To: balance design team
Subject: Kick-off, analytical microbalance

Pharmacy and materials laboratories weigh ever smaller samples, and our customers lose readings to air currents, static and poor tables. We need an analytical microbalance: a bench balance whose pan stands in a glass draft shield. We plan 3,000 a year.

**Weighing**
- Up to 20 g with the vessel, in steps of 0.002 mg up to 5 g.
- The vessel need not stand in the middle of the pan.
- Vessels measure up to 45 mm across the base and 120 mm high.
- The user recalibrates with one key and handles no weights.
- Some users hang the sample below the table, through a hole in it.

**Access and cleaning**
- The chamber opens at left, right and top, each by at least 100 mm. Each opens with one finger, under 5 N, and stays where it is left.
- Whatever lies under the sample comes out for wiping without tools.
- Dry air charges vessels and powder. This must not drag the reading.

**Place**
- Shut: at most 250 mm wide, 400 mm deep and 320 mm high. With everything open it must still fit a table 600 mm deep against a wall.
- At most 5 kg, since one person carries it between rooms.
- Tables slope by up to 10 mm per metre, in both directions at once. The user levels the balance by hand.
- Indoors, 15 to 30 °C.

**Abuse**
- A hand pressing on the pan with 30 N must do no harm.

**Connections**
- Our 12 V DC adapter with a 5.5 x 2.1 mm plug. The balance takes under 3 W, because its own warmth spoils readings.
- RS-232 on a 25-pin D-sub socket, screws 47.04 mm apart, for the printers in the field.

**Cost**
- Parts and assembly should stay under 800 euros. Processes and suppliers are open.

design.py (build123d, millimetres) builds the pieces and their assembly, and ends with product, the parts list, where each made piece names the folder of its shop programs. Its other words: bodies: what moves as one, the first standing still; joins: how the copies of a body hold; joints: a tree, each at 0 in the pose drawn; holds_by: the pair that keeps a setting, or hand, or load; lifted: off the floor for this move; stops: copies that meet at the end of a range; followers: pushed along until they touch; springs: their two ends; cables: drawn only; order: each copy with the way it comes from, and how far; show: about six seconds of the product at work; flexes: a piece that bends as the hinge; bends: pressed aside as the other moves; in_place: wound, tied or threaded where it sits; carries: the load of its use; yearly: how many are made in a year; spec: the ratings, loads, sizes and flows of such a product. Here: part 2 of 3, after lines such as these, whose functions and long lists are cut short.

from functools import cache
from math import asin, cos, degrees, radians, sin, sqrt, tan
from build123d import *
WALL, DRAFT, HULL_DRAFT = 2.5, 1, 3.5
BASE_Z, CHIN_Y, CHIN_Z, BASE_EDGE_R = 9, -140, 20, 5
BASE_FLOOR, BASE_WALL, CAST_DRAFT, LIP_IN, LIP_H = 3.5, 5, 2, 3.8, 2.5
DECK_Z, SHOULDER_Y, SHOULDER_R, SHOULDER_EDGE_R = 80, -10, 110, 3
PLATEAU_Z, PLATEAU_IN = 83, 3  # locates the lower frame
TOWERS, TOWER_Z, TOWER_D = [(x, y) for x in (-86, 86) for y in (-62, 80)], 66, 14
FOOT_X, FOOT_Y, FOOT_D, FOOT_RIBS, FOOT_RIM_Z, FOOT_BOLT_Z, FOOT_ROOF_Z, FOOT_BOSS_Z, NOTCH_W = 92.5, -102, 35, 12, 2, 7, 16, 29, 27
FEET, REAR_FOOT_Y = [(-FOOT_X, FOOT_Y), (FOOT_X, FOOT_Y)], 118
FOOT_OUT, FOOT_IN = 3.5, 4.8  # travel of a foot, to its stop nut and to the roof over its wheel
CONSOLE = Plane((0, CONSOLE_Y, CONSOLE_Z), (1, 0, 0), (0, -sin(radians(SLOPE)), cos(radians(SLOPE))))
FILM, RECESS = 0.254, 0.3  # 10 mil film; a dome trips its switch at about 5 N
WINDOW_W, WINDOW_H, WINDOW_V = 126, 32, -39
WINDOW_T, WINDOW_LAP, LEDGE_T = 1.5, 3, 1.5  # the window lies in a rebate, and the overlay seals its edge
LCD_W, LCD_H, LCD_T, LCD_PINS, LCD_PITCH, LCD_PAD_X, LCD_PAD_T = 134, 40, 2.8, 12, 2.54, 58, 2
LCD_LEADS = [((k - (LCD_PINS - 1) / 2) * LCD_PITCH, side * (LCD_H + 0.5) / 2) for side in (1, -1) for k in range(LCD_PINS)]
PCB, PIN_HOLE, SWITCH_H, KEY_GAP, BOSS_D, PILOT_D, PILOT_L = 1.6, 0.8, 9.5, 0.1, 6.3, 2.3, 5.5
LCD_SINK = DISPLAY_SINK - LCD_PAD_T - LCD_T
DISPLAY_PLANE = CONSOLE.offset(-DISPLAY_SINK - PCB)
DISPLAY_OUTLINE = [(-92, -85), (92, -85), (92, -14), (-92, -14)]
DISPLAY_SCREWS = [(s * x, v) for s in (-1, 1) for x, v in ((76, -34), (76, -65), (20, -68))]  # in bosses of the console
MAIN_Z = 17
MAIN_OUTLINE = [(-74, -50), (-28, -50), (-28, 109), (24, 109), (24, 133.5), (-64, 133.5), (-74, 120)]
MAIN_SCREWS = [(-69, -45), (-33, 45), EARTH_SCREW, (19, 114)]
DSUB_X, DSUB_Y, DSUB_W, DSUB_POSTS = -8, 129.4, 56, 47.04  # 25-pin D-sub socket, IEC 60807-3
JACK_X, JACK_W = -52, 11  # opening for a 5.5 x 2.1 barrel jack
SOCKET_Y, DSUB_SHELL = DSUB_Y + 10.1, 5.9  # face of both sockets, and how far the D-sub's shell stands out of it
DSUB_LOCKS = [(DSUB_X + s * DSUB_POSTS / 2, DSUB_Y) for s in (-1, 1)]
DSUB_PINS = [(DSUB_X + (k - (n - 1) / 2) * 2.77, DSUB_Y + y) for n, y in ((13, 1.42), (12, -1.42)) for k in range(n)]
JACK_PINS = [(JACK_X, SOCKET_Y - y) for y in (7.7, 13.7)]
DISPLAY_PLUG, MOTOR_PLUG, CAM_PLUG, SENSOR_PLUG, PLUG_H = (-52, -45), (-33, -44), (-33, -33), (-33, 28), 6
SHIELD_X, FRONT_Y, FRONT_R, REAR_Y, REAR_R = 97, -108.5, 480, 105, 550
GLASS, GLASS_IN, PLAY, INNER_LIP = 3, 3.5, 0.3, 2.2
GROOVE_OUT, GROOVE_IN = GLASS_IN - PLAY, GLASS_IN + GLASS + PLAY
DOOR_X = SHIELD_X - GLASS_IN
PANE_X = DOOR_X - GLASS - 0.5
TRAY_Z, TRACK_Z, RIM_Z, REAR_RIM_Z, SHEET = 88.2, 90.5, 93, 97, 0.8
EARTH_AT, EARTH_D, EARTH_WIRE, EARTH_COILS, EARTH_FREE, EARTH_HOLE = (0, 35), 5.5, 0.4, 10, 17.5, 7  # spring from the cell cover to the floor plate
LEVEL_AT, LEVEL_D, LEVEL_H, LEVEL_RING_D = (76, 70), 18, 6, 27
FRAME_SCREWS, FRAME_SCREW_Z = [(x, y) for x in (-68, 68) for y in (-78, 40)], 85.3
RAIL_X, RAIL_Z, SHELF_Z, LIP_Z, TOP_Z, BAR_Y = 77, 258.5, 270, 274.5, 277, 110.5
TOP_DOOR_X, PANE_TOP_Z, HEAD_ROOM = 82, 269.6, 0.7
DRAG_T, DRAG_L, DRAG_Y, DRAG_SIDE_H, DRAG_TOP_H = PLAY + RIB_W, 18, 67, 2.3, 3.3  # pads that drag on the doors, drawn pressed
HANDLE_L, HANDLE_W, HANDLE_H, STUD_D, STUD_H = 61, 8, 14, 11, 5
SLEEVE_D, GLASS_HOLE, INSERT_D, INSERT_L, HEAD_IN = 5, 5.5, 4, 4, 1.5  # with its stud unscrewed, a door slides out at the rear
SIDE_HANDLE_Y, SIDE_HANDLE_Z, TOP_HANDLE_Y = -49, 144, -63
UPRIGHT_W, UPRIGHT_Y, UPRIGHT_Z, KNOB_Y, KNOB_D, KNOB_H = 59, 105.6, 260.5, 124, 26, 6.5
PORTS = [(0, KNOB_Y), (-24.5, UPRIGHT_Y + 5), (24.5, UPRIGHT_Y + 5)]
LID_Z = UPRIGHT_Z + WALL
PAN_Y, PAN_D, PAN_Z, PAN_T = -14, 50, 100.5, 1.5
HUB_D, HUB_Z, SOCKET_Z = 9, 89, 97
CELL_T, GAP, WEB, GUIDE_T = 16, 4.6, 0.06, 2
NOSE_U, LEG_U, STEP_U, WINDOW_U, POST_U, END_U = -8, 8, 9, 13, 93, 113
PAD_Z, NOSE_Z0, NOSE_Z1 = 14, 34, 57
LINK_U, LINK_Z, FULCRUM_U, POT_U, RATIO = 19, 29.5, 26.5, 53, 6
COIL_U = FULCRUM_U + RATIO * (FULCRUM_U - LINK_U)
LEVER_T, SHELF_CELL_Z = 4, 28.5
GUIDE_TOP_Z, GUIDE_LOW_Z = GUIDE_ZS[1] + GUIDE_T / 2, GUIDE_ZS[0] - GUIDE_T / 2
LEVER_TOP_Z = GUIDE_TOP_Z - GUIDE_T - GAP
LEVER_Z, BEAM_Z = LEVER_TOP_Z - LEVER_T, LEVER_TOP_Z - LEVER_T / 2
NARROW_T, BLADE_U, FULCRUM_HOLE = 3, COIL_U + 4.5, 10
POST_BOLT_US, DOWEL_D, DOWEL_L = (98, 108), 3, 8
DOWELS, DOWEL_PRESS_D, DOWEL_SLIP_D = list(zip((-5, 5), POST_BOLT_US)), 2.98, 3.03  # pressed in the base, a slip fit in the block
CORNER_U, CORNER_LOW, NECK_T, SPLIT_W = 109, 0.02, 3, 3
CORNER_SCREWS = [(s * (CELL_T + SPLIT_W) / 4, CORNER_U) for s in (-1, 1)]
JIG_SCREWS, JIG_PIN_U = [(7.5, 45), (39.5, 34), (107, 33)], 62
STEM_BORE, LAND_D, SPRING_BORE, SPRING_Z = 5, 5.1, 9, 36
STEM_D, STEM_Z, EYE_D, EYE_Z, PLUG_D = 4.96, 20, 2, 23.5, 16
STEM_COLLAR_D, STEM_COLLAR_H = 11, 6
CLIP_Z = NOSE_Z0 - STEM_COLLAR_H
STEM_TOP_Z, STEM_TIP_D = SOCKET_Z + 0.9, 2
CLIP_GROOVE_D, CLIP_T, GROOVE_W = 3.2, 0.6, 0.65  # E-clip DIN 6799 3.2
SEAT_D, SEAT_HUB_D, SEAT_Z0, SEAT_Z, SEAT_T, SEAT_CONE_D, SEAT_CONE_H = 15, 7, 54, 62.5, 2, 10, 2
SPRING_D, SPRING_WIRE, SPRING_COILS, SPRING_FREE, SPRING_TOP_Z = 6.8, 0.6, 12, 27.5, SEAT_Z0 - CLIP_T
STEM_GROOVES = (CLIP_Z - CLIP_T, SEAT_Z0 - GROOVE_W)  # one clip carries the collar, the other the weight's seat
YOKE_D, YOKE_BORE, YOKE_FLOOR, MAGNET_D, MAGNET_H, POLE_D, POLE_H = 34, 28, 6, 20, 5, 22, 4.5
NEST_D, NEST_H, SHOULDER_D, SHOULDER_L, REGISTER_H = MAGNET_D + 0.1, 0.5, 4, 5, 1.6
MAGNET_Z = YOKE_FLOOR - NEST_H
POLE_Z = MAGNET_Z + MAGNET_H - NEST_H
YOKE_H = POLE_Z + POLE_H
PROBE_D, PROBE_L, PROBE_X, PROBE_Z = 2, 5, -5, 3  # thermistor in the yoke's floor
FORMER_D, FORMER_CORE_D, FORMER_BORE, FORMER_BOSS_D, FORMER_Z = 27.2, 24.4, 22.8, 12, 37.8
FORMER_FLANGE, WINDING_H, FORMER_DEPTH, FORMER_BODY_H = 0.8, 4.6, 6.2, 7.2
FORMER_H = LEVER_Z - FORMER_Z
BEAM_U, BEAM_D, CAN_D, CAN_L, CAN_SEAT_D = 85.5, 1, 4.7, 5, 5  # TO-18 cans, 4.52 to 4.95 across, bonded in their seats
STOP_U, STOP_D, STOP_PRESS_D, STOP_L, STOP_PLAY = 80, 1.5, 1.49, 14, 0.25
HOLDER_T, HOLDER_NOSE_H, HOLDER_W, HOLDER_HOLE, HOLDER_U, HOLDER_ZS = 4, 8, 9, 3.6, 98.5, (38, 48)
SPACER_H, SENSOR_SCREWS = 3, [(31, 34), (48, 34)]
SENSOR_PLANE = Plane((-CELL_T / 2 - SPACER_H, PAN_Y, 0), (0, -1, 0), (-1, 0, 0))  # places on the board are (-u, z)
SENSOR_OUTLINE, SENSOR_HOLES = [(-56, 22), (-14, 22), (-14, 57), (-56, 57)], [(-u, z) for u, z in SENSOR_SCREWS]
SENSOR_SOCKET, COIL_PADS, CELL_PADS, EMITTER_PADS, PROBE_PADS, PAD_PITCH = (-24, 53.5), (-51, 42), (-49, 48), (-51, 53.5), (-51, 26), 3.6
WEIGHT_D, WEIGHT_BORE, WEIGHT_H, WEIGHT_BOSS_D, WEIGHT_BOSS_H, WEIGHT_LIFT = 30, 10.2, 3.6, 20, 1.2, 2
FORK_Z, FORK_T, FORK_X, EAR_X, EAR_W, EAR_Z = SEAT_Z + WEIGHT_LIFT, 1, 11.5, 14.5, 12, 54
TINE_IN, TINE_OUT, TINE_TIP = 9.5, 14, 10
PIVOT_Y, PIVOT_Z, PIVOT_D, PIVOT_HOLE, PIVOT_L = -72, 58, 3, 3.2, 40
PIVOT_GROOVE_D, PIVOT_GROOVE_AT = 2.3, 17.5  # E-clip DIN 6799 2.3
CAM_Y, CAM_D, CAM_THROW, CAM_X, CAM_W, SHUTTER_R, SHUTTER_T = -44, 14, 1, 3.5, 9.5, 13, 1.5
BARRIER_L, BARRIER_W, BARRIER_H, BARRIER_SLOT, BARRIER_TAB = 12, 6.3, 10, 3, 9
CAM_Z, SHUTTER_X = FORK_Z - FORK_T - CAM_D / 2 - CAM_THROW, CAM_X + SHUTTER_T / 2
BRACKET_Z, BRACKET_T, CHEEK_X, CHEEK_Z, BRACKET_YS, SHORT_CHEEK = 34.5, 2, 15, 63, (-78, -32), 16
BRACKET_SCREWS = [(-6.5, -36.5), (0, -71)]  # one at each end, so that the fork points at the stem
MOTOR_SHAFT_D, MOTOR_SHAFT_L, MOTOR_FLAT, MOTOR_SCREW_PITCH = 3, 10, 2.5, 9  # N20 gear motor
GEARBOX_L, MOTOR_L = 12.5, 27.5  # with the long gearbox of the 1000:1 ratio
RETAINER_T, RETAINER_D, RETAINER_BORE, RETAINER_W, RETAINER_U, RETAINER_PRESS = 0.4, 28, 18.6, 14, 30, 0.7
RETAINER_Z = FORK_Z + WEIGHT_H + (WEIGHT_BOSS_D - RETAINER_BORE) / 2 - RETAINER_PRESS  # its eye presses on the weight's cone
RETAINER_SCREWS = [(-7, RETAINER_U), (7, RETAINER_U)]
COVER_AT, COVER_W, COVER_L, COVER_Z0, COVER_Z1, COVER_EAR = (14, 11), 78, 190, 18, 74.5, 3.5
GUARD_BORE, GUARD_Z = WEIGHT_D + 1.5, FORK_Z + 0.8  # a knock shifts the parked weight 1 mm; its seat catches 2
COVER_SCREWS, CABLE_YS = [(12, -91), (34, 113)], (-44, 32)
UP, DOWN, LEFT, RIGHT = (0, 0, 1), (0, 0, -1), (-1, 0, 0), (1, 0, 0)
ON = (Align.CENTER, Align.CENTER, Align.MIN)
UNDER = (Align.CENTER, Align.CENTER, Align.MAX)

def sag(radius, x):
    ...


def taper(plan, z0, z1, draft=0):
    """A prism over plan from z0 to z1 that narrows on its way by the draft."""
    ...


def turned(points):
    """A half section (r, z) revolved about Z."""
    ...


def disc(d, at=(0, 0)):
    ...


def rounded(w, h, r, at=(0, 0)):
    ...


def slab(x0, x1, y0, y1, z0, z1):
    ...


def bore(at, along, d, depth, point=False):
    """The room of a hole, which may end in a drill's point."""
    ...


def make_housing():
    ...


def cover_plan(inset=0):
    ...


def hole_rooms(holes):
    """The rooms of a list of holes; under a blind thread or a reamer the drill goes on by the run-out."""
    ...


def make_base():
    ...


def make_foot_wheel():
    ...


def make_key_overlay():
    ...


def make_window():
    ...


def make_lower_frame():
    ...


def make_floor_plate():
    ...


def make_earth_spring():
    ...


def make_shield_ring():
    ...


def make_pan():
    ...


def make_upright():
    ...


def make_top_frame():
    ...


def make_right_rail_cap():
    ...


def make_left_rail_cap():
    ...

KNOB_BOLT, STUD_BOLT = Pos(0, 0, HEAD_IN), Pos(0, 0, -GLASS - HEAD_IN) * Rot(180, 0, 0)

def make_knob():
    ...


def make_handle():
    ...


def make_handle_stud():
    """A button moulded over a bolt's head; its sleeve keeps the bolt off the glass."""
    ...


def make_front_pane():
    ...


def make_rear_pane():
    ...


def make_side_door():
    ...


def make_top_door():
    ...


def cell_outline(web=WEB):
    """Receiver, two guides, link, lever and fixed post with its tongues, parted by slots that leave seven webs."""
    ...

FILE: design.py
# Holes of the cell block from above, from below and across it
CELL_HOLES = [
    ((0, 0, NOSE_Z1), DOWN, SPRING_BORE, NOSE_Z1 - SPRING_Z, "flat"),
    ((0, 0, NOSE_Z1), DOWN, LAND_D, NOSE_Z1 - NOSE_Z0, None),
    ((0, FULCRUM_U, GUIDE_TOP_Z), DOWN, FULCRUM_HOLE, GUIDE_TOP_Z - LEVER_Z + GAP, "flat"),
    ((0, COIL_U, GUIDE_TOP_Z), DOWN, 6.5, GUIDE_T + 0.5, "flat"),
    ((0, COIL_U, LEVER_TOP_Z), DOWN, SHOULDER_D, LEVER_TOP_Z - SHELF_CELL_Z + LEVER_T + 0.5, "reamed"),
    *[((*at, GUIDE_TOP_Z), DOWN, 3.4, GUIDE_T + 0.5, None) for at in CORNER_SCREWS],
    *[((*at, LEVER_TOP_Z), DOWN, 3, 7, "blind") for at in CORNER_SCREWS],
    ((0, COIL_U, GUIDE_LOW_Z), UP, 6.5, SHELF_CELL_Z - LEVER_T - GUIDE_LOW_Z, "flat"),
    *[((0, u, PAD_Z), UP, 4, 9, "blind") for u in POST_BOLT_US],
    *[((*at, PAD_Z), UP, DOWEL_SLIP_D, DOWEL_L / 2 + 1, "reamed") for at in DOWELS],
    *[((-CELL_T / 2, *at), RIGHT, 3.4, CELL_T, None) for at in JIG_SCREWS],
    *[((-CELL_T / 2, u, BEAM_Z), RIGHT, STOP_D + 2 * STOP_PLAY, CELL_T, None) for u in (JIG_PIN_U, STOP_U)],
    *[((-CELL_T / 2, *at), RIGHT, 3, CELL_T, "through") for at in SENSOR_SCREWS + [(HOLDER_U, z) for z in HOLDER_ZS]],
    ((-NARROW_T / 2, BEAM_U, BEAM_Z), RIGHT, BEAM_D, NARROW_T, None),
]

@cache
def make_cell_block():
    with BuildPart() as block:
        with BuildSketch(Plane.YZ):
            add(cell_outline())
        extrude(amount=CELL_T / 2, both=True)
        # link and blade are narrowed from both sides, and a slot parts the tongues
        for s in (-1, 1):
            add(slab(s * NARROW_T / 2, s * CELL_T, LINK_U - 3, LINK_U + 3, LINK_Z - GAP / 2, LEVER_Z), mode=Mode.SUBTRACT)
            add(slab(s * NARROW_T / 2, s * CELL_T, BLADE_U, POST_U - 1, LEVER_Z - 1, LEVER_TOP_Z + 1), mode=Mode.SUBTRACT)
        with BuildSketch(Plane.XY.offset(LEVER_TOP_Z)):
            SlotCenterPoint((0, END_U), (0, POST_U), SPLIT_W)
        extrude(amount=GUIDE_TOP_Z - LEVER_TOP_Z, mode=Mode.SUBTRACT)
        add(hole_rooms(CELL_HOLES), mode=Mode.SUBTRACT)
    return block.part


def holder_plan():
    front, rear, knee = BLADE_U + 1, HOLDER_U + HOLDER_W / 2, (HOLDER_U - HOLDER_W / 2, BEAM_Z - HOLDER_NOSE_H / 2)
    foot, top = HOLDER_ZS[0] - HOLDER_W / 2, BEAM_Z + HOLDER_NOSE_H / 2
    with BuildSketch() as plan:
        Polygon((front, knee[1]), knee, (knee[0], foot), (rear, foot), (rear, top), (front, top), align=None)
        fillet(plan.vertices(), 2)
    return plan.sketch


HOLDER_HOLES = [
    ((BEAM_U, BEAM_Z, HOLDER_T), DOWN, CAN_SEAT_D, HOLDER_T, "reamed"),
    ((STOP_U, BEAM_Z, HOLDER_T), DOWN, STOP_PRESS_D, HOLDER_T, "reamed"),
    *[((HOLDER_U, z, HOLDER_T), DOWN, HOLDER_HOLE, HOLDER_T, None) for z in HOLDER_ZS],
]


def make_sensor_cheek():
    with BuildPart() as cheek:
        extrude(holder_plan().faces(), HOLDER_T, dir=UP)
        add(hole_rooms(HOLDER_HOLES), mode=Mode.SUBTRACT)
    return cheek.part


def make_stem():
    r = STEM_D / 2
    with BuildPart() as stem:
        add(turned([(0, STEM_Z), (r - 0.5, STEM_Z), (r, STEM_Z + 0.5), (r, STEM_TOP_Z - 2), (STEM_TIP_D / 2, STEM_TOP_Z), (0, STEM_TOP_Z)]))
        with Locations([(0, 0, z) for z in STEM_GROOVES]):
            add(tube(2 * STEM_D, CLIP_GROOVE_D, GROOVE_W), mode=Mode.SUBTRACT)
        add(bore((-STEM_D, 0, EYE_Z), (1, 0, 0), EYE_D, 2 * STEM_D), mode=Mode.SUBTRACT)  # eye for weighing under the floor
    return stem.part


def make_weight_seat():
    r, top = STEM_BORE / 2, SEAT_Z - SEAT_Z0
    return turned([(r, 0), (SEAT_HUB_D / 2, 0), (SEAT_HUB_D / 2, top - SEAT_T), (SEAT_D / 2, top - SEAT_T), (SEAT_D / 2, top), (SEAT_CONE_D / 2, top), (SEAT_CONE_D / 2 - SEAT_CONE_H, top + SEAT_CONE_H), (r, top + SEAT_CONE_H)])


def tube(outer, inner, height):
    return turned([(inner / 2, 0), (outer / 2, 0), (outer / 2, height), (inner / 2, height)])


def make_stem_collar():
    return tube(STEM_COLLAR_D, STEM_BORE, STEM_COLLAR_H)


def make_overload_spring():
    return tube(SPRING_D, SPRING_D - 2 * SPRING_WIRE, SPRING_TOP_Z - SPRING_Z)


def make_calibration_weight():
    r, boss = WEIGHT_D / 2, WEIGHT_BOSS_D / 2
    return turned([(WEIGHT_BORE / 2, 0), (r - 0.3, 0), (r, 0.3), (r, WEIGHT_H - 0.3), (r - 0.3, WEIGHT_H), (boss, WEIGHT_H), (boss - WEIGHT_BOSS_H, WEIGHT_H + WEIGHT_BOSS_H), (WEIGHT_BORE / 2, WEIGHT_H + WEIGHT_BOSS_H)])


PROBE_HOLE = ((-YOKE_D / 2, 0, PROBE_Z), RIGHT, PROBE_D, YOKE_D / 2 + PROBE_X, "pointed")
# two holes in the former's roof take a pin spanner, and show the gap
FORMER_HOLES = [((x, 0, FORMER_BODY_H), DOWN, 2.5, FORMER_BODY_H - FORMER_DEPTH, None) for x in (-10, 10)]


def make_yoke():
    r, inner, nest = YOKE_D / 2, YOKE_BORE / 2, NEST_D / 2
    with BuildPart() as yoke:
        add(turned([(1.5, 0), (r - 0.5, 0), (r, 0.5), (r, YOKE_H - 0.5), (r - 0.5, YOKE_H), (inner, YOKE_H), (inner, YOKE_FLOOR), (nest, YOKE_FLOOR), (nest, MAGNET_Z), (1.5, MAGNET_Z)]))
        add(bore((0, 0, 0), UP, SHOULDER_D, REGISTER_H), mode=Mode.SUBTRACT)
        add(hole_rooms([PROBE_HOLE]), mode=Mode.SUBTRACT)
    return yoke.part


def make_pole_piece():
    with BuildPart() as pole:
        Cylinder(POLE_D / 2, POLE_H, align=ON)
        chamfer(pole.edges().filter_by(GeomType.CIRCLE), 0.3)
        Cylinder(NEST_D / 2, NEST_H, align=ON, mode=Mode.SUBTRACT)
    return pole.part


def make_coil_former():
    r, core, top = FORMER_D / 2, FORMER_CORE_D / 2, FORMER_FLANGE + WINDING_H
    with BuildPart() as former:
        add(turned([(FORMER_BORE / 2, 0), (r, 0), (r, FORMER_FLANGE), (core, FORMER_FLANGE), (core, top), (r, top), (r, FORMER_BODY_H), (FORMER_BOSS_D / 2, FORMER_BODY_H), (FORMER_BOSS_D / 2, FORMER_H), (1.5, FORMER_H), (1.5, FORMER_DEPTH), (FORMER_BORE / 2, FORMER_DEPTH)]))
        add(bore((0, 0, FORMER_H), DOWN, SHOULDER_D, REGISTER_H), mode=Mode.SUBTRACT)
        add(hole_rooms(FORMER_HOLES), mode=Mode.SUBTRACT)
    return former.part


def bent(plane, line, thickness, reach):
    """Sheet along a middle line, bent at an inside radius of one thickness."""
    with BuildPart() as sheet:
        with BuildSketch(plane):
            with BuildLine():
                FilletPolyline(*line, radius=1.5 * thickness)
            trace(line_width=thickness)
        extrude(amount=reach, both=True)
    return sheet.part


def fork_plan():
    """The fork's flat top, without its ears."""
    flare, rear = PAN_Y - 18, PIVOT_Y - EAR_W / 2
    side = [(FORK_X, rear), (FORK_X, flare), (TINE_OUT, flare + 6), (TINE_OUT, PAN_Y + TINE_TIP)]
    with BuildSketch() as plan:
        Polygon(*side, *[(-x, y) for x, y in reversed(side)], align=None)
        SlotCenterPoint((0, PAN_Y + 10), (0, PAN_Y), 2 * TINE_IN, mode=Mode.SUBTRACT)
        fillet(plan.vertices().group_by(Axis.Y)[-1], 1.5)
        add(rounded(SHUTTER_T + 3, 2 * SHUTTER_R + 2, 1, (SHUTTER_X, CAM_Y)), mode=Mode.SUBTRACT)
    return plan.sketch


def make_lifting_fork():
    x, z = EAR_X - FORK_T / 2, FORK_Z - FORK_T / 2
    with BuildPart() as fork:
        extrude(fork_plan().moved(Pos(0, 0, FORK_Z)).faces(), FORK_T, dir=DOWN)
        add(Pos(0, PIVOT_Y) * bent(Plane.XZ, [(-x, EAR_Z), (-x, z), (x, z), (x, EAR_Z)], FORK_T, EAR_W / 2))
        add(bore((-EAR_X, PIVOT_Y, PIVOT_Z), (1, 0, 0), PIVOT_HOLE, 2 * EAR_X), mode=Mode.SUBTRACT)
    return fork.part

BRACKET_HOLES = [
    ((CHEEK_X + BRACKET_T, PIVOT_Y, PIVOT_Z), LEFT, PIVOT_HOLE, BRACKET_T, None),
    ((-CHEEK_X - BRACKET_T, PIVOT_Y, PIVOT_Z), RIGHT, PIVOT_HOLE, BRACKET_T, None),
    *[((CHEEK_X + BRACKET_T, CAM_Y + k * MOTOR_SCREW_PITCH / 2, CAM_Z), LEFT, d, BRACKET_T, None) for k, d in ((0, 4.2), (-1, 1.8), (1, 1.8))],
    ((SHUTTER_X - BARRIER_TAB, CAM_Y, BRACKET_Z + BRACKET_T), DOWN, 3.4, BRACKET_T, None),
]


def make_motor_bracket():
    x, z, (y0, y1) = CHEEK_X + BRACKET_T / 2, BRACKET_Z + BRACKET_T / 2, BRACKET_YS
    with BuildPart() as bracket:
        add(Pos(0, (y0 + y1) / 2) * bent(Plane.XZ, [(-x, CHEEK_Z), (-x, z), (x, z), (x, CHEEK_Z)], BRACKET_T, (y1 - y0) / 2))
        add(slab(-2 * CHEEK_X, -CHEEK_X + 2 * BRACKET_T, y0 + SHORT_CHEEK, y1, 0, CHEEK_Z), mode=Mode.SUBTRACT)
        add(hole_rooms(BRACKET_HOLES), mode=Mode.SUBTRACT)
        with Locations([(*at, BRACKET_Z + BRACKET_T) for at in BRACKET_SCREWS]):
            Hole(1.7, BRACKET_T)
    return bracket.part

def make_pivot_pin():
    with BuildPart() as pin:
        Cylinder(PIVOT_D / 2, PIVOT_L)
        chamfer(pin.edges().filter_by(GeomType.CIRCLE), 0.3)
        with Locations((0, 0, PIVOT_GROOVE_AT), (0, 0, -PIVOT_GROOVE_AT - GROOVE_W)):
            add(tube(2 * PIVOT_D, PIVOT_GROOVE_D, GROOVE_W), mode=Mode.SUBTRACT)
    return pin.part


def shaft_plan(less=0):
    with BuildSketch() as plan:
        Circle((MOTOR_SHAFT_D - less) / 2)
        with Locations((0, MOTOR_FLAT - MOTOR_SHAFT_D / 2 - less / 2)):
            Rectangle(MOTOR_SHAFT_D, MOTOR_SHAFT_D, align=(Align.CENTER, Align.MIN), mode=Mode.SUBTRACT)
    return plan.sketch


def make_cam():
    """An eccentric drum, and a half disc whose edges mark the weight's two ends of travel."""
    with BuildPart() as cam:
        add(taper(disc(CAM_D, (0, CAM_THROW)), 0, CAM_W, 0.5))
        with BuildSketch():
            Circle(SHUTTER_R)
            split(bisect_by=Plane.YZ)
        extrude(amount=SHUTTER_T)
        add(taper(disc(CAM_D - 3.2, (0, CAM_THROW)), CAM_W, SHUTTER_T + 0.5, 0.6) - taper(disc(MOTOR_SHAFT_D + 3), 0, CAM_W, 0.6), mode=Mode.SUBTRACT)
        add(taper(shaft_plan(0.1), CHEEK_X + BRACKET_T - MOTOR_SHAFT_L - CAM_X, CAM_W), mode=Mode.SUBTRACT)
    return cam.part


def retainer_plan():
    with BuildSketch() as plan:
        Circle(RETAINER_D / 2)
        Rectangle(RETAINER_W, RETAINER_U, align=(Align.CENTER, Align.MIN))
        add(rounded(RETAINER_W + 10, 10, 2, (0, RETAINER_U)))
        fillet([v for v in plan.vertices() if abs(abs(v.X) - RETAINER_W / 2) < 0.01], 2)
        Circle(RETAINER_BORE / 2, mode=Mode.SUBTRACT)
        with Locations(RETAINER_SCREWS):
            Circle(1.7, mode=Mode.SUBTRACT)
    return plan.sketch


def make_weight_retainer():
    with BuildPart() as retainer:
        extrude(retainer_plan().faces(), RETAINER_T, dir=UP)
    return retainer.part


def cover_room():
    with BuildPart() as room:
        add(taper(cover_plan(WALL), COVER_Z0, COVER_Z1 - WALL, 1.5))
        fillet(room.faces().sort_by(Axis.Z)[-1].edges(), 1.5)
        for y in CABLE_YS:
            add(taper(rounded(10, 12, 1, (COVER_AT[0] - COVER_W / 2, y)), COVER_Z0, COVER_Z0 + 8, 5))
    return room.part


@cache
def cover_casting():
    with BuildPart() as cover:
        add(taper(cover_plan(), COVER_Z0, COVER_Z1, 1.5))
        fillet(cover.faces().sort_by(Axis.Z)[-1].edges(), 4)
        for x, y in COVER_SCREWS:
            add(taper(rounded(12, 24, 5.5, (x, y + (6 if y < 0 else -6))), COVER_Z0, COVER_Z0 + COVER_EAR, 3))
        add(cover_room(), mode=Mode.SUBTRACT)
        for x, u in RETAINER_SCREWS:
            add(taper(disc(7, (x, PAN_Y + u)), COVER_Z1 - 1, RETAINER_Z + RETAINER_T, 4))
        # guard round the weight, open for the retainer, and peg for the earth spring
        roof = COVER_Z1 - WALL
        add(taper(disc(GUARD_BORE + 2 * WALL, (0, PAN_Y)), roof, GUARD_Z, 3))
        add(taper(disc(GUARD_BORE, (0, PAN_Y)), roof, GUARD_Z, -3), mode=Mode.SUBTRACT)
        add(taper(rounded(RETAINER_W + 2, 12, 1, (0, PAN_Y + GUARD_BORE / 2)), roof, GUARD_Z, -3), mode=Mode.SUBTRACT)
        add(taper(disc(EARTH_D - 2 * EARTH_WIRE, EARTH_AT), COVER_Z1, COVER_Z1 + 4, 3))
    return cover.part


COVER_HOLES = [
    ((0, PAN_Y, COVER_Z1), DOWN, 10, WALL, None),
    *[((*at, COVER_Z0 + COVER_EAR), DOWN, 4.5, COVER_EAR, None) for at in COVER_SCREWS],
    *[((x, PAN_Y + u, COVER_Z1), DOWN, 3, COVER_Z1 - RETAINER_Z - RETAINER_T, "through") for x, u in RETAINER_SCREWS],
]


def make_cell_cover():
    with BuildPart() as cover:
        add(cover_casting())
        add(hole_rooms(COVER_HOLES), mode=Mode.SUBTRACT)
    return cover.part


def board_plan(outline, screws):
    with BuildSketch() as plan:
        Polygon(*outline, align=None)
        fillet(plan.vertices(), 2)
        with Locations(screws):
            Circle(1.6, mode=Mode.SUBTRACT)
    return plan.sketch


def bare_board(outline, screws):
    with BuildPart() as board:
        extrude(board_plan(outline, screws).faces(), PCB, dir=UP)
    return board.part


def make_main_board():
    with BuildPart() as board:
        add(bare_board(MAIN_OUTLINE, MAIN_SCREWS + DSUB_LOCKS))
        with Locations(DSUB_PINS):
            Hole(0.5)
        with Locations(JACK_PINS):
            Hole(0.8)
    return board.part


def make_display_board():
    with BuildPart() as board:
        add(bare_board(DISPLAY_OUTLINE, DISPLAY_SCREWS))
        with Locations([(x, WINDOW_V + v) for x, v in LCD_LEADS]):
            Hole(PIN_HOLE / 2)
    return board.part


def make_sensor_board():
    return bare_board(SENSOR_OUTLINE, SENSOR_HOLES)


# Bought parts
def screw(d, length, head_d, head_h, edge, key=0):
    """A round-headed screw with a hexagon socket, or else a cross recess."""
    with BuildPart() as piece:
        Cylinder(head_d / 2, head_h, align=ON)
        fillet(piece.edges().sort_by(Axis.Z)[-1], edge)
        Cylinder(d / 2, length, align=UNDER)
        with BuildSketch(Plane.XY.offset(head_h)):
            if key:
                RegularPolygon(key / 2, 6, major_radius=False)
            else:
                Rectangle(d, d / 4)
                Rectangle(d / 4, d)
        extrude(amount=-head_h / 2, mode=Mode.SUBTRACT)
    return piece.part


def hexagon(flats, height, d, length=0):
    """A nut, or with a length a bolt."""
    with BuildPart() as piece:
        with BuildSketch():
            RegularPolygon(flats / 2, 6, major_radius=False)
        extrude(amount=height)
        if length:
            Cylinder(d / 2, length, align=UNDER)
        else:
            Hole(d / 2)
    return piece.part


def make_foot_bolt():
    return hexagon(10, 4, 6, 30)


def make_knob_bolt():
    return hexagon(8, 3.5, 5, 12)


def make_stud_bolt():
    return hexagon(5.5, 2, 3, 10)


def make_handle_insert():
    return turned([(1.5, 0), (INSERT_D / 2, 0), (INSERT_D / 2, -INSERT_L), (1.5, -INSERT_L)])


def make_shoulder_screw():
    with BuildPart() as piece:
        add(screw(3, SHOULDER_L + 4, 6, 3, 0.3, 2))
        Cylinder(SHOULDER_D / 2 - 0.01, SHOULDER_L, align=UNDER)
    return piece.part


def slug(d, length):
    """A dowel or a disc with broken edges."""
    with BuildPart() as piece:
        Cylinder(d / 2, length, align=ON)
        chamfer(piece.edges().filter_by(GeomType.CIRCLE), 0.3)
    return piece.part


def can(leads):
    """A TO-18 can that looks down from its flange."""
    with BuildPart() as piece:
        Cylinder(CAN_D / 2, CAN_L, align=UNDER)
        Cylinder(2.7, 0.3, align=ON)
        with PolarLocations(1.27, leads):
            Cylinder(0.22, 2.5, align=ON)
    return piece.part


def e_clip(groove, outside):
    with BuildPart() as clip:
        add(tube(outside, groove, CLIP_T))
        add(slab(0, outside, -0.42 * groove, 0.42 * groove, 0, CLIP_T), mode=Mode.SUBTRACT)
    return clip.part


def make_display():
    with BuildPart() as display:
        Box(LCD_W, LCD_H, LCD_T, align=UNDER)
        with Locations(LCD_LEADS):
            Box(0.5, 0.5, LCD_T + LCD_PAD_T + PCB + 1, align=UNDER)
    return display.part


def make_cam_sensor():
    with BuildPart() as barrier:
        Box(BARRIER_L, BARRIER_W, BARRIER_H, align=ON)
        add(slab(-BARRIER_SLOT / 2, BARRIER_SLOT / 2, -BARRIER_W, BARRIER_W, 3, BARRIER_H), mode=Mode.SUBTRACT)
        add(slab(-BARRIER_TAB - 3.5, -BARRIER_L / 2, -BARRIER_W / 2, BARRIER_W / 2, 0, 2.5))
        with Locations((-BARRIER_TAB, 0, 2.5)):
            Hole(1.6, 3)
    return barrier.part


def make_data_socket():
    """Stands on the main board; its height counts from the board's upper face."""
    with BuildPart() as socket:
        add(slab(DSUB_X - 26.5, DSUB_X + 26.5, DSUB_Y - 4, SOCKET_Y, 0, 12.5))
        add(slab(DSUB_X - 19.2, DSUB_X + 19.2, SOCKET_Y, SOCKET_Y + DSUB_SHELL, 2.3, 10.2))
        with Locations(DSUB_LOCKS):
            Cylinder(1.5, PCB + 1, align=UNDER)
        with Locations(DSUB_PINS):
            Cylinder(0.35, PCB + 1, align=UNDER)
        add([bore((x, SOCKET_Y, 6.25), (0, -1, 0), 2.8, 8) for x, _ in DSUB_LOCKS], mode=Mode.SUBTRACT)
    return socket.part


def make_power_jack():
    with BuildPart() as jack:
        add(slab(JACK_X - 4.5, JACK_X + 4.5, SOCKET_Y - 14.4, SOCKET_Y, 0, 11))
        with Locations(JACK_PINS):
            Cylinder(0.5, PCB + 1, align=UNDER)
        add(bore((JACK_X, SOCKET_Y, 6.5), (0, -1, 0), 6.3, 9.5), mode=Mode.SUBTRACT)
        add(bore((JACK_X, SOCKET_Y - 10, 6.5), (0, 1, 0), 2, 9))
    return jack.part


def make_gear_motor():
    with BuildPart() as motor:
        Box(12, 10, GEARBOX_L, align=UNDER)
        add(taper(disc(12), -GEARBOX_L, -MOTOR_L) & slab(-6, 6, -5, 5, -MOTOR_L, -GEARBOX_L))
        Cylinder(2, 0.7, align=ON)
        with Locations((0, 0, 0.7)):
            Hole(MOTOR_SHAFT_D / 2 + 0.02, 6)
        with GridLocations(MOTOR_SCREW_PITCH, 0, 2, 1):
            Hole(0.8, 3)
        with Locations((-4, 0, -MOTOR_L), (4, 0, -MOTOR_L)):
            Box(0.4, 1.5, 1.5, align=UNDER)
    return motor.part


def make_motor_shaft():
    with BuildPart() as shaft:
        add(taper(disc(MOTOR_SHAFT_D), -5.3, 2))
        add(taper(shaft_plan(), 2, MOTOR_SHAFT_L))
    return shaft.part


def make_motor_capacitor():
    """Lies along the motor's can, one lead on a terminal and the other on the can"""
    with BuildPart() as capacitor:
        with BuildLine(Plane.XZ):
            FilletPolyline((4.2, -MOTOR_L - 1), (7.3, -MOTOR_L - 1), (7.3, 7 - MOTOR_L), (6, 7 - MOTOR_L), radius=0.6)
        with BuildSketch(Plane((4.2, 0, -MOTOR_L - 1), z_dir=RIGHT)):
            Circle(0.25)
        sweep()
        add(Pos(7.3, 0, 1 - MOTOR_L) * slug(2.5, 4))
    return capacitor.part


def make_floor_plug():
    r = PLUG_D / 2
    return turned([(0, -1.2), (r + 2, -1.2), (r + 2, 0), (r - 0.05, 0), (r - 0.05, BASE_FLOOR), (r + 0.3, BASE_FLOOR), (r - 0.4, BASE_FLOOR + 1.8), (r - 1.1, BASE_FLOOR + 1.8), (r - 1.1, 0), (0, 0)])


CELL = Pos(0, PAN_Y)
COIL = Pos(0, PAN_Y + COIL_U)
POT = COIL * Pos(0, 0, SHELF_CELL_Z)
SIDE, CHEEK_OUT = CELL * Plane.YZ.location, CELL_T / 2 + HOLDER_T  # places on the cell's side are (u, z, x)
FLIP = Rot(180, 0, 0)
MOTOR = Plane((CHEEK_X + BRACKET_T, CAM_Y, CAM_Z), (0, 1, 0), (-1, 0, 0)).location * Rot(0, 0, 180)
PIVOT = Plane((0, PIVOT_Y, PIVOT_Z), (0, 1, 0), (1, 0, 0)).location
HANDLES = [
    Plane((-DOOR_X, SIDE_HANDLE_Y, SIDE_HANDLE_Z), UP, (-1, 0, 0)).location,
    Plane((DOOR_X, SIDE_HANDLE_Y, SIDE_HANDLE_Z), UP, (1, 0, 0)).location,
    Pos(0, TOP_HANDLE_Y, SHELF_Z + GLASS),
]

if __name__ == "__main__":
    m3, m4, m5 = screw(3, 6, 5.6, 2.4, 1.2), screw(4, 10, 7.6, 2.2, 1.9, 2.5), screw(5, 12, 9.5, 2.75, 2.3, 3)
    m3_long, shoulder, cheek = screw(3, 10, 5.6, 2.4, 1.2), make_shoulder_screw(), make_sensor_cheek()
    handle, stud, door, wheel, bolt = make_handle(), make_handle_stud(), make_side_door(), make_foot_wheel(), make_foot_bolt()
    assembly = Compound(children=[
        Pos() * make_base(),  # Base-1
        Pos() * make_housing(),  # Housing-1
        *[Pos(*at) * wheel for at in FEET],  # Foot wheel
        *[Pos(*at, FOOT_BOLT_Z) * FLIP * bolt for at in FEET],  # Foot bolt
        *[Pos(*at, FOOT_BOSS_Z + FOOT_OUT) * hexagon(10, 3, 6) for at in FEET],  # Foot nut
        Pos(0, REAR_FOOT_Y, BASE_Z) * turned([(0, -BASE_Z), (8.4, -BASE_Z), (10, 0), (0, 0)]),  # Rear foot-1
        Pos(0, PAN_Y, BASE_Z) * make_floor_plug(),  # Floor plug-1
        *[Pos(*at, TOWER_Z - BASE_FLOOR) * FLIP * screw(3.5, 13, 6.6, 2.9, 1.2) for at in TOWERS],  # Housing screw
        CONSOLE.offset(-RECESS).location * make_key_overlay(),  # Key overlay-1
        CONSOLE.offset(-RECESS - WINDOW_T).location * make_window(),  # Window-1
        DISPLAY_PLANE.location * make_display_board(),  # Display board-1
        CONSOLE.location * Pos(0, WINDOW_V, -LCD_SINK) * make_display(),  # Display-1
        *[DISPLAY_PLANE.location * Pos(s * LCD_PAD_X, WINDOW_V, PCB) * Box(10, 25, LCD_PAD_T, align=ON) for s in (-1, 1)],  # Display pad
        *[DISPLAY_PLANE.location * Pos(*at) * FLIP * screw(2.9, 6.5, 5.5, 2.4, 1) for at in DISPLAY_SCREWS],  # Display screw
        Pos(0, 0, MAIN_Z) * make_main_board(),  # Main board-1
        Pos(0, 0, MAIN_Z + PCB) * make_data_socket(),  # Data socket-1
        Pos(0, 0, MAIN_Z + PCB) * make_power_jack(),  # Power jack-1
        *[Pos(*at, MAIN_Z + PCB) * m3 for at in MAIN_SCREWS],  # Board screw
        Pos() * make_lower_frame(),  # Lower frame-1
        *[Pos(*at, FRAME_SCREW_Z) * screw(2.9, 9.5, 5.5, 2.4, 1) for at in FRAME_SCREWS],  # Frame screw
        Pos(*LEVEL_AT, PLATEAU_Z + 2) * taper(disc(LEVEL_D), 0, LEVEL_H),  # Bubble level-1
        Pos(0, 0, TRAY_Z) * make_floor_plate(),  # Floor plate-1
        Pos(*EARTH_AT, COVER_Z1) * make_earth_spring(),  # Earth spring-1
        Pos(0, PAN_Y, TRAY_Z + SHEET) * make_shield_ring(),  # Shield ring-1
        Pos(0, PAN_Y, HUB_Z) * make_pan(),  # Pan-1
        Pos(0, 0, DECK_Z) * make_upright(),  # Upright-1
        *[Pos(*at, DECK_Z - WALL) * FLIP * m5 for at in PORTS],  # Upright screw
        Pos() * make_top_frame(),  # Top frame-1
        Pos() * make_left_rail_cap(),  # Left rail cap-1
        Pos() * make_right_rail_cap(),  # Right rail cap-1
        *[Pos(s * (DOOR_X + DRAG_T / 2), DRAG_Y, TRACK_Z) * Box(DRAG_T, DRAG_L, DRAG_SIDE_H, align=ON) for s in (-1, 1)],  # Side drag pad
        *[Pos(s * (TOP_DOOR_X + DRAG_T / 2), DRAG_Y, LIP_Z) * Box(DRAG_T, DRAG_L, DRAG_TOP_H, align=UNDER) for s in (-1, 1)],  # Top drag pad
        Pos(0, KNOB_Y, LID_Z) * make_knob(),  # Knob-1
        Pos(0, KNOB_Y, LID_Z) * KNOB_BOLT * make_knob_bolt(),  # Knob bolt-1
        Pos() * make_front_pane(),  # Front pane-1
        Pos() * make_rear_pane(),  # Rear pane-1
        *[Pos(s * (DOOR_X - GLASS / 2), 0) * door for s in (-1, 1)],  # Side door
        Pos(0, 0, SHELF_Z) * make_top_door(),  # Top door-1
        *[place * handle for place in HANDLES],  # Handle
        *[place * stud for place in HANDLES],  # Handle stud

        *[place * STUD_BOLT * make_stud_bolt() for place in HANDLES],  # Stud bolt
        *[place * FLIP * make_handle_insert() for place in HANDLES],  # Handle insert
        CELL * make_cell_block(),  # Cell block-1
        *[CELL * Pos(*at, PAD_Z - DOWEL_L / 2) * slug(DOWEL_D, DOWEL_L) for at in DOWELS],  # Cell dowel
        *[CELL * Pos(*at, GUIDE_TOP_Z) * screw(3, 12, 5.5, 3, 0.3, 2.5) for at in CORNER_SCREWS],  # Corner screw
        *[CELL * Pos(0, u, BASE_Z) * FLIP * screw(4, 12, 7, 4, 0.4, 3) for u in POST_BOLT_US],  # Cell bolt
        CELL * make_stem(),  # Stem-1
        CELL * Pos(0, 0, SEAT_Z0) * make_weight_seat(),  # Weight seat-1
        CELL * Pos(0, 0, SPRING_Z) * make_overload_spring(),  # Overload spring-1
        CELL * Pos(0, 0, CLIP_Z) * make_stem_collar(),  # Stem collar-1
        *[CELL * Pos(0, 0, z - CLIP_T) * e_clip(CLIP_GROOVE_D, 7) for z in (CLIP_Z, SEAT_Z0)],  # Stem clip
        POT * make_yoke(),  # Yoke-1
        POT * Pos(0, 0, MAGNET_Z) * slug(MAGNET_D, MAGNET_H),  # Magnet-1
        POT * Pos(0, 0, POLE_Z) * make_pole_piece(),  # Pole piece-1
        POT * Pos(PROBE_X, 0, PROBE_Z) * Rot(0, -90, 0) * slug(PROBE_D - 0.1, PROBE_L),  # Thermistor-1
        POT * Pos(0, 0, -LEVER_T) * FLIP * shoulder,  # Yoke screw-1
        COIL * Pos(0, 0, FORMER_Z) * make_coil_former(),  # Coil former-1
        COIL * Pos(0, 0, FORMER_Z + FORMER_FLANGE) * tube(FORMER_D - 0.2, FORMER_CORE_D, WINDING_H),  # Coil winding-1
        COIL * Pos(0, 0, LEVER_TOP_Z) * shoulder,  # Coil screw-1
        *[SIDE * Pos(0, 0, x) * cheek for x in (-CHEEK_OUT, CELL_T / 2)],  # Sensor cheek
        *[SIDE * Pos(HOLDER_U, z, s * CHEEK_OUT) * Rot(90 - 90 * s, 0, 0) * m3_long for s in (-1, 1) for z in HOLDER_ZS],  # Cheek screw
        SIDE * Pos(BEAM_U, BEAM_Z, -CHEEK_OUT) * FLIP * can(3),  # Position sensor-1
        SIDE * Pos(BEAM_U, BEAM_Z, CHEEK_OUT) * can(2),  # Emitter-1

        SIDE * Pos(STOP_U, BEAM_Z, CHEEK_OUT - STOP_L) * slug(STOP_D, STOP_L),  # Stop pin-1
        SENSOR_PLANE.location * make_sensor_board(),  # Sensor board-1
        *[SENSOR_PLANE.location * Pos(*at, -SPACER_H) * tube(6, 3.2, SPACER_H) for at in SENSOR_HOLES],  # Spacer
        *[SENSOR_PLANE.location * Pos(*at, PCB) * m3_long for at in SENSOR_HOLES],  # Sensor screw
        CELL * Pos(0, 0, FORK_Z) * make_calibration_weight(),  # Calibration weight-1
        Pos() * make_lifting_fork(),  # Lifting fork-1
        Pos() * make_motor_bracket(),  # Motor bracket-1
        *[Pos(*at, BRACKET_Z + BRACKET_T) * m3 for at in BRACKET_SCREWS],  # Bracket screw
        PIVOT * make_pivot_pin(),  # Pivot pin-1
        *[PIVOT * Pos(0, 0, z) * e_clip(PIVOT_GROOVE_D, 6) for z in (PIVOT_GROOVE_AT, -PIVOT_GROOVE_AT - CLIP_T)],  # Pivot clip
        MOTOR * make_gear_motor(),  # Gear motor-1
        MOTOR * make_motor_shaft(),  # Motor shaft-1
        *[MOTOR * Rot(0, 0, turn) * make_motor_capacitor() for turn in (0, 180)],  # Motor capacitor
        *[MOTOR * Pos(s * MOTOR_SCREW_PITCH / 2, 0, BRACKET_T) * screw(1.6, 4, 3, 1.6, 0.15, 1.5) for s in (-1, 1)],  # Motor screw
        Plane((CAM_X, CAM_Y, CAM_Z), (0, 1, 0), (1, 0, 0)).location * make_cam(),  # Cam-1
        Pos(SHUTTER_X, CAM_Y, BRACKET_Z + BRACKET_T) * make_cam_sensor(),  # Cam sensor-1
        Pos(SHUTTER_X - BARRIER_TAB, CAM_Y, BRACKET_Z + BRACKET_T + 2.5) * screw(3, 8, 5.6, 2.4, 1.2),  # Cam sensor screw-1
        Pos(SHUTTER_X - BARRIER_TAB, CAM_Y, BRACKET_Z) * FLIP * hexagon(5.5, 2.4, 3),  # Cam sensor nut-1
        Pos() * make_cell_cover(),  # Cell cover-1
        *[Pos(*at, COVER_Z0 + COVER_EAR) * m4 for at in COVER_SCREWS],  # Cover screw
        CELL * Pos(0, 0, RETAINER_Z) * make_weight_retainer(),  # Weight retainer-1
        *[CELL * Pos(*at, RETAINER_Z) * FLIP * m3 for at in RETAINER_SCREWS],  # Retainer screw
    ])

SIDE_TRAVEL = REAR_Y - GLASS_IN - GLASS - sag(REAR_R - GLASS_IN - GLASS, PANE_X) - STUD_D / 2 - SIDE_HANDLE_Y
TOP_TRAVEL = REAR_Y - GROOVE_IN - WALL - STUD_D / 2 - TOP_HANDLE_Y
LEVER_SWING = degrees(asin(STOP_PLAY / (STOP_U - FULCRUM_U)))
WHITE, STEEL, ALUMINIUM = "#efefe9 plastic", "stainless steel", "aluminium"


def made(name, material, finish, **more):
    return {name: {"folder": name.lower().replace(" ", "_"), "material": material, "finish": finish, **more}}


def bought(name, what, **more):
    return {name: {"bought": what, **more}}


def glass(name, what):
    return bought(name, what, finish="clear", material="glass")


def thread(d, pitch, start, end, male=False):
    return {"male": male, "d": d, "pitch": pitch, "from": start, "to": end}


def copies(name, count):
    return [f"{name}-{n}" for n in range(1, count + 1)]


def put(names, way=UP, travel=120, **more):
    return {"put": [names] if isinstance(names, str) else names, "from": way, "travel": travel, **more}


def group(name, first, *steps):
    return {"group": name, "steps": [{"put": [first] if isinstance(first, str) else first}, *steps]}


def wire(d, finish, *points):
    """A wire through points, each left along the way to the next."""
    ways = [Vector(b) - Vector(a) for a, b in zip([points[0], *points], [*points[1:], points[-1]])]
    return {"d": d, "finish": finish, "through": [["frame", list(p), list(way.normalized())] for p, way in zip(points, ways)]}


def on_sensor_board(at, aside=0, height=0):
    return tuple(SENSOR_PLANE.from_local_coords((at[0] + aside * PAD_PITCH, at[1], PCB + height)))


def sensor_lead(d, finish, pads, aside, *points):
    """A lead from a part of the cell to one of a row of pads."""
    return wire(d, finish, *points, on_sensor_board(pads, aside, 3), on_sensor_board(pads, aside))


BEAM_Y, LEAD_X = PAN_Y + BEAM_U, CHEEK_OUT + 2.5
SHOULDER_SCREW, SHOULDER_THREAD = "shoulder screw 4 x 5 with M3 x 4, brass", [thread(3, 0.5, (0, 0, -SHOULDER_L), (0, 0, -SHOULDER_L - 4), True)]
COIL_Y, PLUG_Z, TERMINAL_X = PAN_Y + COIL_U, MAIN_Z + PCB + PLUG_H, CHEEK_X + BRACKET_T + MOTOR_L + 1
DOORS = [("left door", "Side door-1", LEFT), ("right door", "Side door-2", RIGHT), ("top door", "Top door-1", UP)]


def door_copies(n):
    return [DOORS[n - 1][1], *[f"{name}-{n}" for name in ("Handle", "Handle insert", "Handle stud", "Stud bolt")]]


def door_steps(n, travel=20, **more):
    (body, _, way), (pane_copy, grip, insert, button, bolt_copy) = DOORS[n - 1], door_copies(n)
    inward = [-v for v in way]
    return [
        group(body, grip, put(insert, inward, 20), put(pane_copy, inward, 20)), put(f"@{body}", (0, 1, 0), 260),
        group(f"stud {n}", bolt_copy, put(button, inward, 20)), put(f"@stud {n}", inward, travel, **more),
    ]


product = {
    "name": "Analytical microbalance with sliding glass draft shield",
    "yearly": 3000,
    "pieces": {
        **made("Base", "aluminium A380", "#e9e9e3 paint", threads=[thread(6, 1, (*at, FOOT_BOSS_Z), (*at, FOOT_ROOF_Z)) for at in FEET]),
        **made("Housing", "ABS", WHITE),
        **made("Foot wheel", "ABS", "#d4d4d2 plastic"),
        **made("Key overlay", "PET", "#fbfbf8 plastic", flexible=True),
        **made("Window", "acrylic", "clear"),
        **made("Display board", "FR4", "green plastic"),
        **made("Main board", "FR4", "green plastic"),
        **made("Sensor board", "FR4", "green plastic"),
        **made("Lower frame", "ABS", WHITE),
        **made("Floor plate", "stainless steel 304", STEEL),
        **made("Shield ring", "stainless steel 304", "polished stainless steel"),
        **made("Pan", "stainless steel 303", "polished stainless steel"),
        **made("Upright", "aluminium 6063-T6", "#dcdedc paint"),
        **made("Top frame", "ABS", WHITE),
        **made("Left rail cap", "ABS", WHITE),
        **made("Right rail cap", "ABS", WHITE),
        **made("Knob", "ABS", WHITE),
        **made("Handle", "ABS", WHITE),
        **made("Handle stud", "ABS", WHITE),
        **made("Cell block", "aluminium 7075-T6", ALUMINIUM),
        **made("Stem", "stainless steel 303", STEEL),
        **made("Stem collar", "stainless steel 303", STEEL),
        **made("Weight seat", "aluminium 6061-T6", ALUMINIUM),
        **made("Overload spring", "stainless steel 304", STEEL),
        **made("Yoke", "free-cutting steel 11SMnPb30", "nickel"),
        **made("Pole piece", "free-cutting steel 11SMnPb30", "nickel"),
        **made("Coil former", "aluminium 6061-T6", "anodised aluminium"),
        **made("Sensor cheek", "aluminium 6061-T6", ALUMINIUM),
        **made("Earth spring", "stainless steel 304", STEEL),
        **made("Calibration weight", "stainless steel 316", "polished stainless steel"),
        **made("Lifting fork", "stainless steel 304", STEEL),
        **made("Motor bracket", "aluminium 5052-H32", ALUMINIUM),
        **made("Pivot pin", "stainless steel 303", STEEL),
        **made("Cam", "acetal (POM)", "black plastic"),
        **made("Cell cover", "aluminium A380", ALUMINIUM),
        **made("Weight retainer", "stainless spring steel 301", STEEL, flexible=True),  # drawn relaxed: the parked weight bends it up
        **glass("Front pane", "bent float glass 3 mm, edges ground"),
        **glass("Rear pane", "bent float glass 3 mm, edges ground"),
        **glass("Side door", "float glass 3 mm, drilled, edges ground"),
        **glass("Top door", "float glass 3 mm, drilled, edges ground"),
        **bought("Display", "segment LCD 134 x 40, 15 mm digits, 24 pins, 5 V", finish="#aab8a0 plastic", grams=38),
        **bought("Display pad", "double-sided foam tape 25 x 10 x 2", finish="black rubber", material="foam"),
        **bought("Side drag pad", "felt-faced cellular rubber pad 18 x 2.3, 4 thick before pressing", finish="black rubber", material="foam"),
        **bought("Top drag pad", "felt-faced cellular rubber pad 18 x 3.3, 4 thick before pressing", finish="black rubber", material="foam"),
        **bought("Data socket", "25-pin D-sub socket, right-angled, with board locks and 4-40 threads 47.04 apart", finish="nickel", grams=12),
        **bought("Power jack", "DC jack 5.5 x 2.1, right-angled", finish="black plastic", grams=2),
        **bought("Bubble level", "circular bubble level 18 x 6", finish="#e4ead2 plastic", material="acrylic"),
        **bought("Rear foot", "FOOT 20x9"),
        **bought("Floor plug", "blanking plug for a 16 mm hole", finish="black plastic", material="LDPE"),
        **bought("Magnet", "samarium cobalt disc magnet 20 x 5, Sm2Co17, remanence 1.03 T or more, ground", finish="steel", grams=13),
        **bought("Thermistor", "glass bead thermistor 100 k, 1.9 x 5, with leads", finish="black plastic", grams=0.1),
        **bought("Spacer", "spacer sleeve 6 x 3.2 x 3", finish=ALUMINIUM, material="aluminium 6061-T6"),
        **bought("Coil winding", "enamelled copper wire 0.06 mm, 1100 turns, 540 ohm", finish="copper", grams=2.5),
        **bought("Coil screw", SHOULDER_SCREW, finish="brass", material="brass", threads=SHOULDER_THREAD),  # nonmagnetic: it hangs over the pole piece
        **bought("Yoke screw", SHOULDER_SCREW, finish="brass", material="brass", threads=SHOULDER_THREAD),
        **bought("Position sensor", "split photodiode, common anode, TO-18", finish="nickel", grams=0.3),
        **bought("Emitter", "infrared diode 880 nm 1.3 V 3 mA, TO-18", finish="nickel", grams=0.3),
        **bought("Cam sensor", "slotted light barrier with tab and leads, 3 mm slot, 5 V", finish="black plastic", grams=1),
        **bought("Gear motor", "N20 gear motor 12 V 0.5 W, 1000:1, 15 rpm", finish="zinc steel", grams=10, threads=[thread(1.6, 0.35, (s * MOTOR_SCREW_PITCH / 2, 0, 0), (s * MOTOR_SCREW_PITCH / 2, 0, -3)) for s in (-1, 1)]),
        **bought("Motor shaft", "N20 gear motor 12 V 0.5 W, 1000:1, 15 rpm", finish="steel", grams=1),
        **bought("Motor capacitor", "axial ceramic suppression capacitor 4.7 nF 50 V, 2.5 x 4", finish="#d9a441 plastic", grams=0.2),
        **{name: {"bought": size} for size, names in {
            "ISO7045 M3x6": ["Board screw", "Bracket screw", "Retainer screw"], "ISO7045 M3x8": ["Cam sensor screw"], "ISO7045 M3x10": ["Sensor screw", "Cheek screw"],
            "ISO7380 M4x10": ["Cover screw"], "ISO7380 M5x12": ["Upright screw"],
            "ISO4762 M4x12": ["Cell bolt"], "ISO4762 M3x12": ["Corner screw"], "ISO4762 M1.6x4": ["Motor screw"],
            "ISO4017 M6x30": ["Foot bolt"], "ISO4035 M6": ["Foot nut"], "ISO4017 M5x12": ["Knob bolt"], "ISO4017 M3x10": ["Stud bolt"], "INSERT M3x4": ["Handle insert"],
            "TAPPING 3.5x13": ["Housing screw"], "TAPPING 2.9x9.5": ["Frame screw"], "TAPPING 2.9x6.5": ["Display screw"],
            "ISO2338 3x8": ["Cell dowel"], "ISO2338 1.5x14": ["Stop pin"], "ISO4032 M3": ["Cam sensor nut"], "DIN6799 3.2": ["Stem clip"], "DIN6799 2.3": ["Pivot clip"],
        }.items() for name in names},
    },
    "bodies": {
        "frame": ["Base-1"],
        **{body: door_copies(n) for n, (body, _, _) in enumerate(DOORS, 1)},
        "left foot": ["Foot wheel-1", "Foot bolt-1", "Foot nut-1"],
        "right foot": ["Foot wheel-2", "Foot bolt-2", "Foot nut-2"],
        "stem": ["Stem-1", "Weight seat-1", "Stem collar-1", "Stem clip-1", "Stem clip-2", "Pan-1"],
        "lever": ["Coil former-1", "Coil winding-1", "Coil screw-1"],
        "cam": ["Cam-1", "Motor shaft-1"],
        "fork": ["Lifting fork-1"],
        "weight": ["Calibration weight-1"],
    },
    "joins": [
        *[[f"Foot wheel-{n}", f"Foot bolt-{n}", "overmould"] for n in (1, 2)],
        ["Knob-1", "Knob bolt-1", "overmould"],
        ["Rear foot-1", "Base-1", "glue"], ["Floor plug-1", "Base-1", "snap"],
        ["Key overlay-1", "Housing-1", "glue"], ["Window-1", "Housing-1", "glue"],
        ["Data socket-1", "Main board-1", "solder"], ["Power jack-1", "Main board-1", "solder"],
        ["Display-1", "Display board-1", "solder"], *[[name, "Gear motor-1", "solder"] for name in copies("Motor capacitor", 2)],
        ["Position sensor-1", "Sensor cheek-1", "glue"], ["Emitter-1", "Sensor cheek-2", "glue"], ["Stop pin-1", "Sensor cheek-2", "press"],
        *[[dowel, "Base-1", "press"] for dowel in copies("Cell dowel", 2)], ["Thermistor-1", "Yoke-1", "glue"],
        ["Bubble level-1", "Lower frame-1", "glue"], ["Front pane-1", "Lower frame-1", "glue"], ["Rear pane-1", "Lower frame-1", "glue"],
        # the rails' ends are bonded to the front pane, which holds them down against the open doors
        ["Top frame-1", "Front pane-1", "glue"], *[[f"{side} rail cap-1", "Top frame-1", "glue"] for side in ("Left", "Right")],
        ["Floor plate-1", "Lower frame-1", "rests"], ["Shield ring-1", "Floor plate-1", "rests"], ["Pan-1", "Stem-1", "rests"],
        *[[f"Handle-{n}", pane_copy, "glue"] for n, (_, pane_copy, _) in enumerate(DOORS, 1)],
        *[[f"Handle insert-{n}", f"Handle-{n}", "press"] for n in (1, 2, 3)], *[[f"Handle stud-{n}", f"Stud bolt-{n}", "overmould"] for n in (1, 2, 3)],
        ["Magnet-1", "Yoke-1", "glue"], ["Pole piece-1", "Magnet-1", "glue"], ["Coil winding-1", "Coil former-1", "tie"],
        *[[pad, "Display board-1", "glue"] for pad in copies("Display pad", 2)],
        *[[pad, "Lower frame-1", "glue"] for pad in copies("Side drag pad", 2)],
        ["Top drag pad-1", "Left rail cap-1", "glue"], ["Top drag pad-2", "Right rail cap-1", "glue"],
        ["Weight seat-1", "Stem-1", "glue"],
        ["Cam-1", "Motor shaft-1", "press"],  # the flat drives it, and the shaft's end meets the floor of its bore
        # thread lock; these nuts are stops and clamp nothing
        *[[f"Foot nut-{n}", f"Foot bolt-{n}", "glue"] for n in (1, 2)],
        *[[name, "Gear motor-1", "glue"] for name in copies("Motor screw", 2)],  # thread lock
    ],
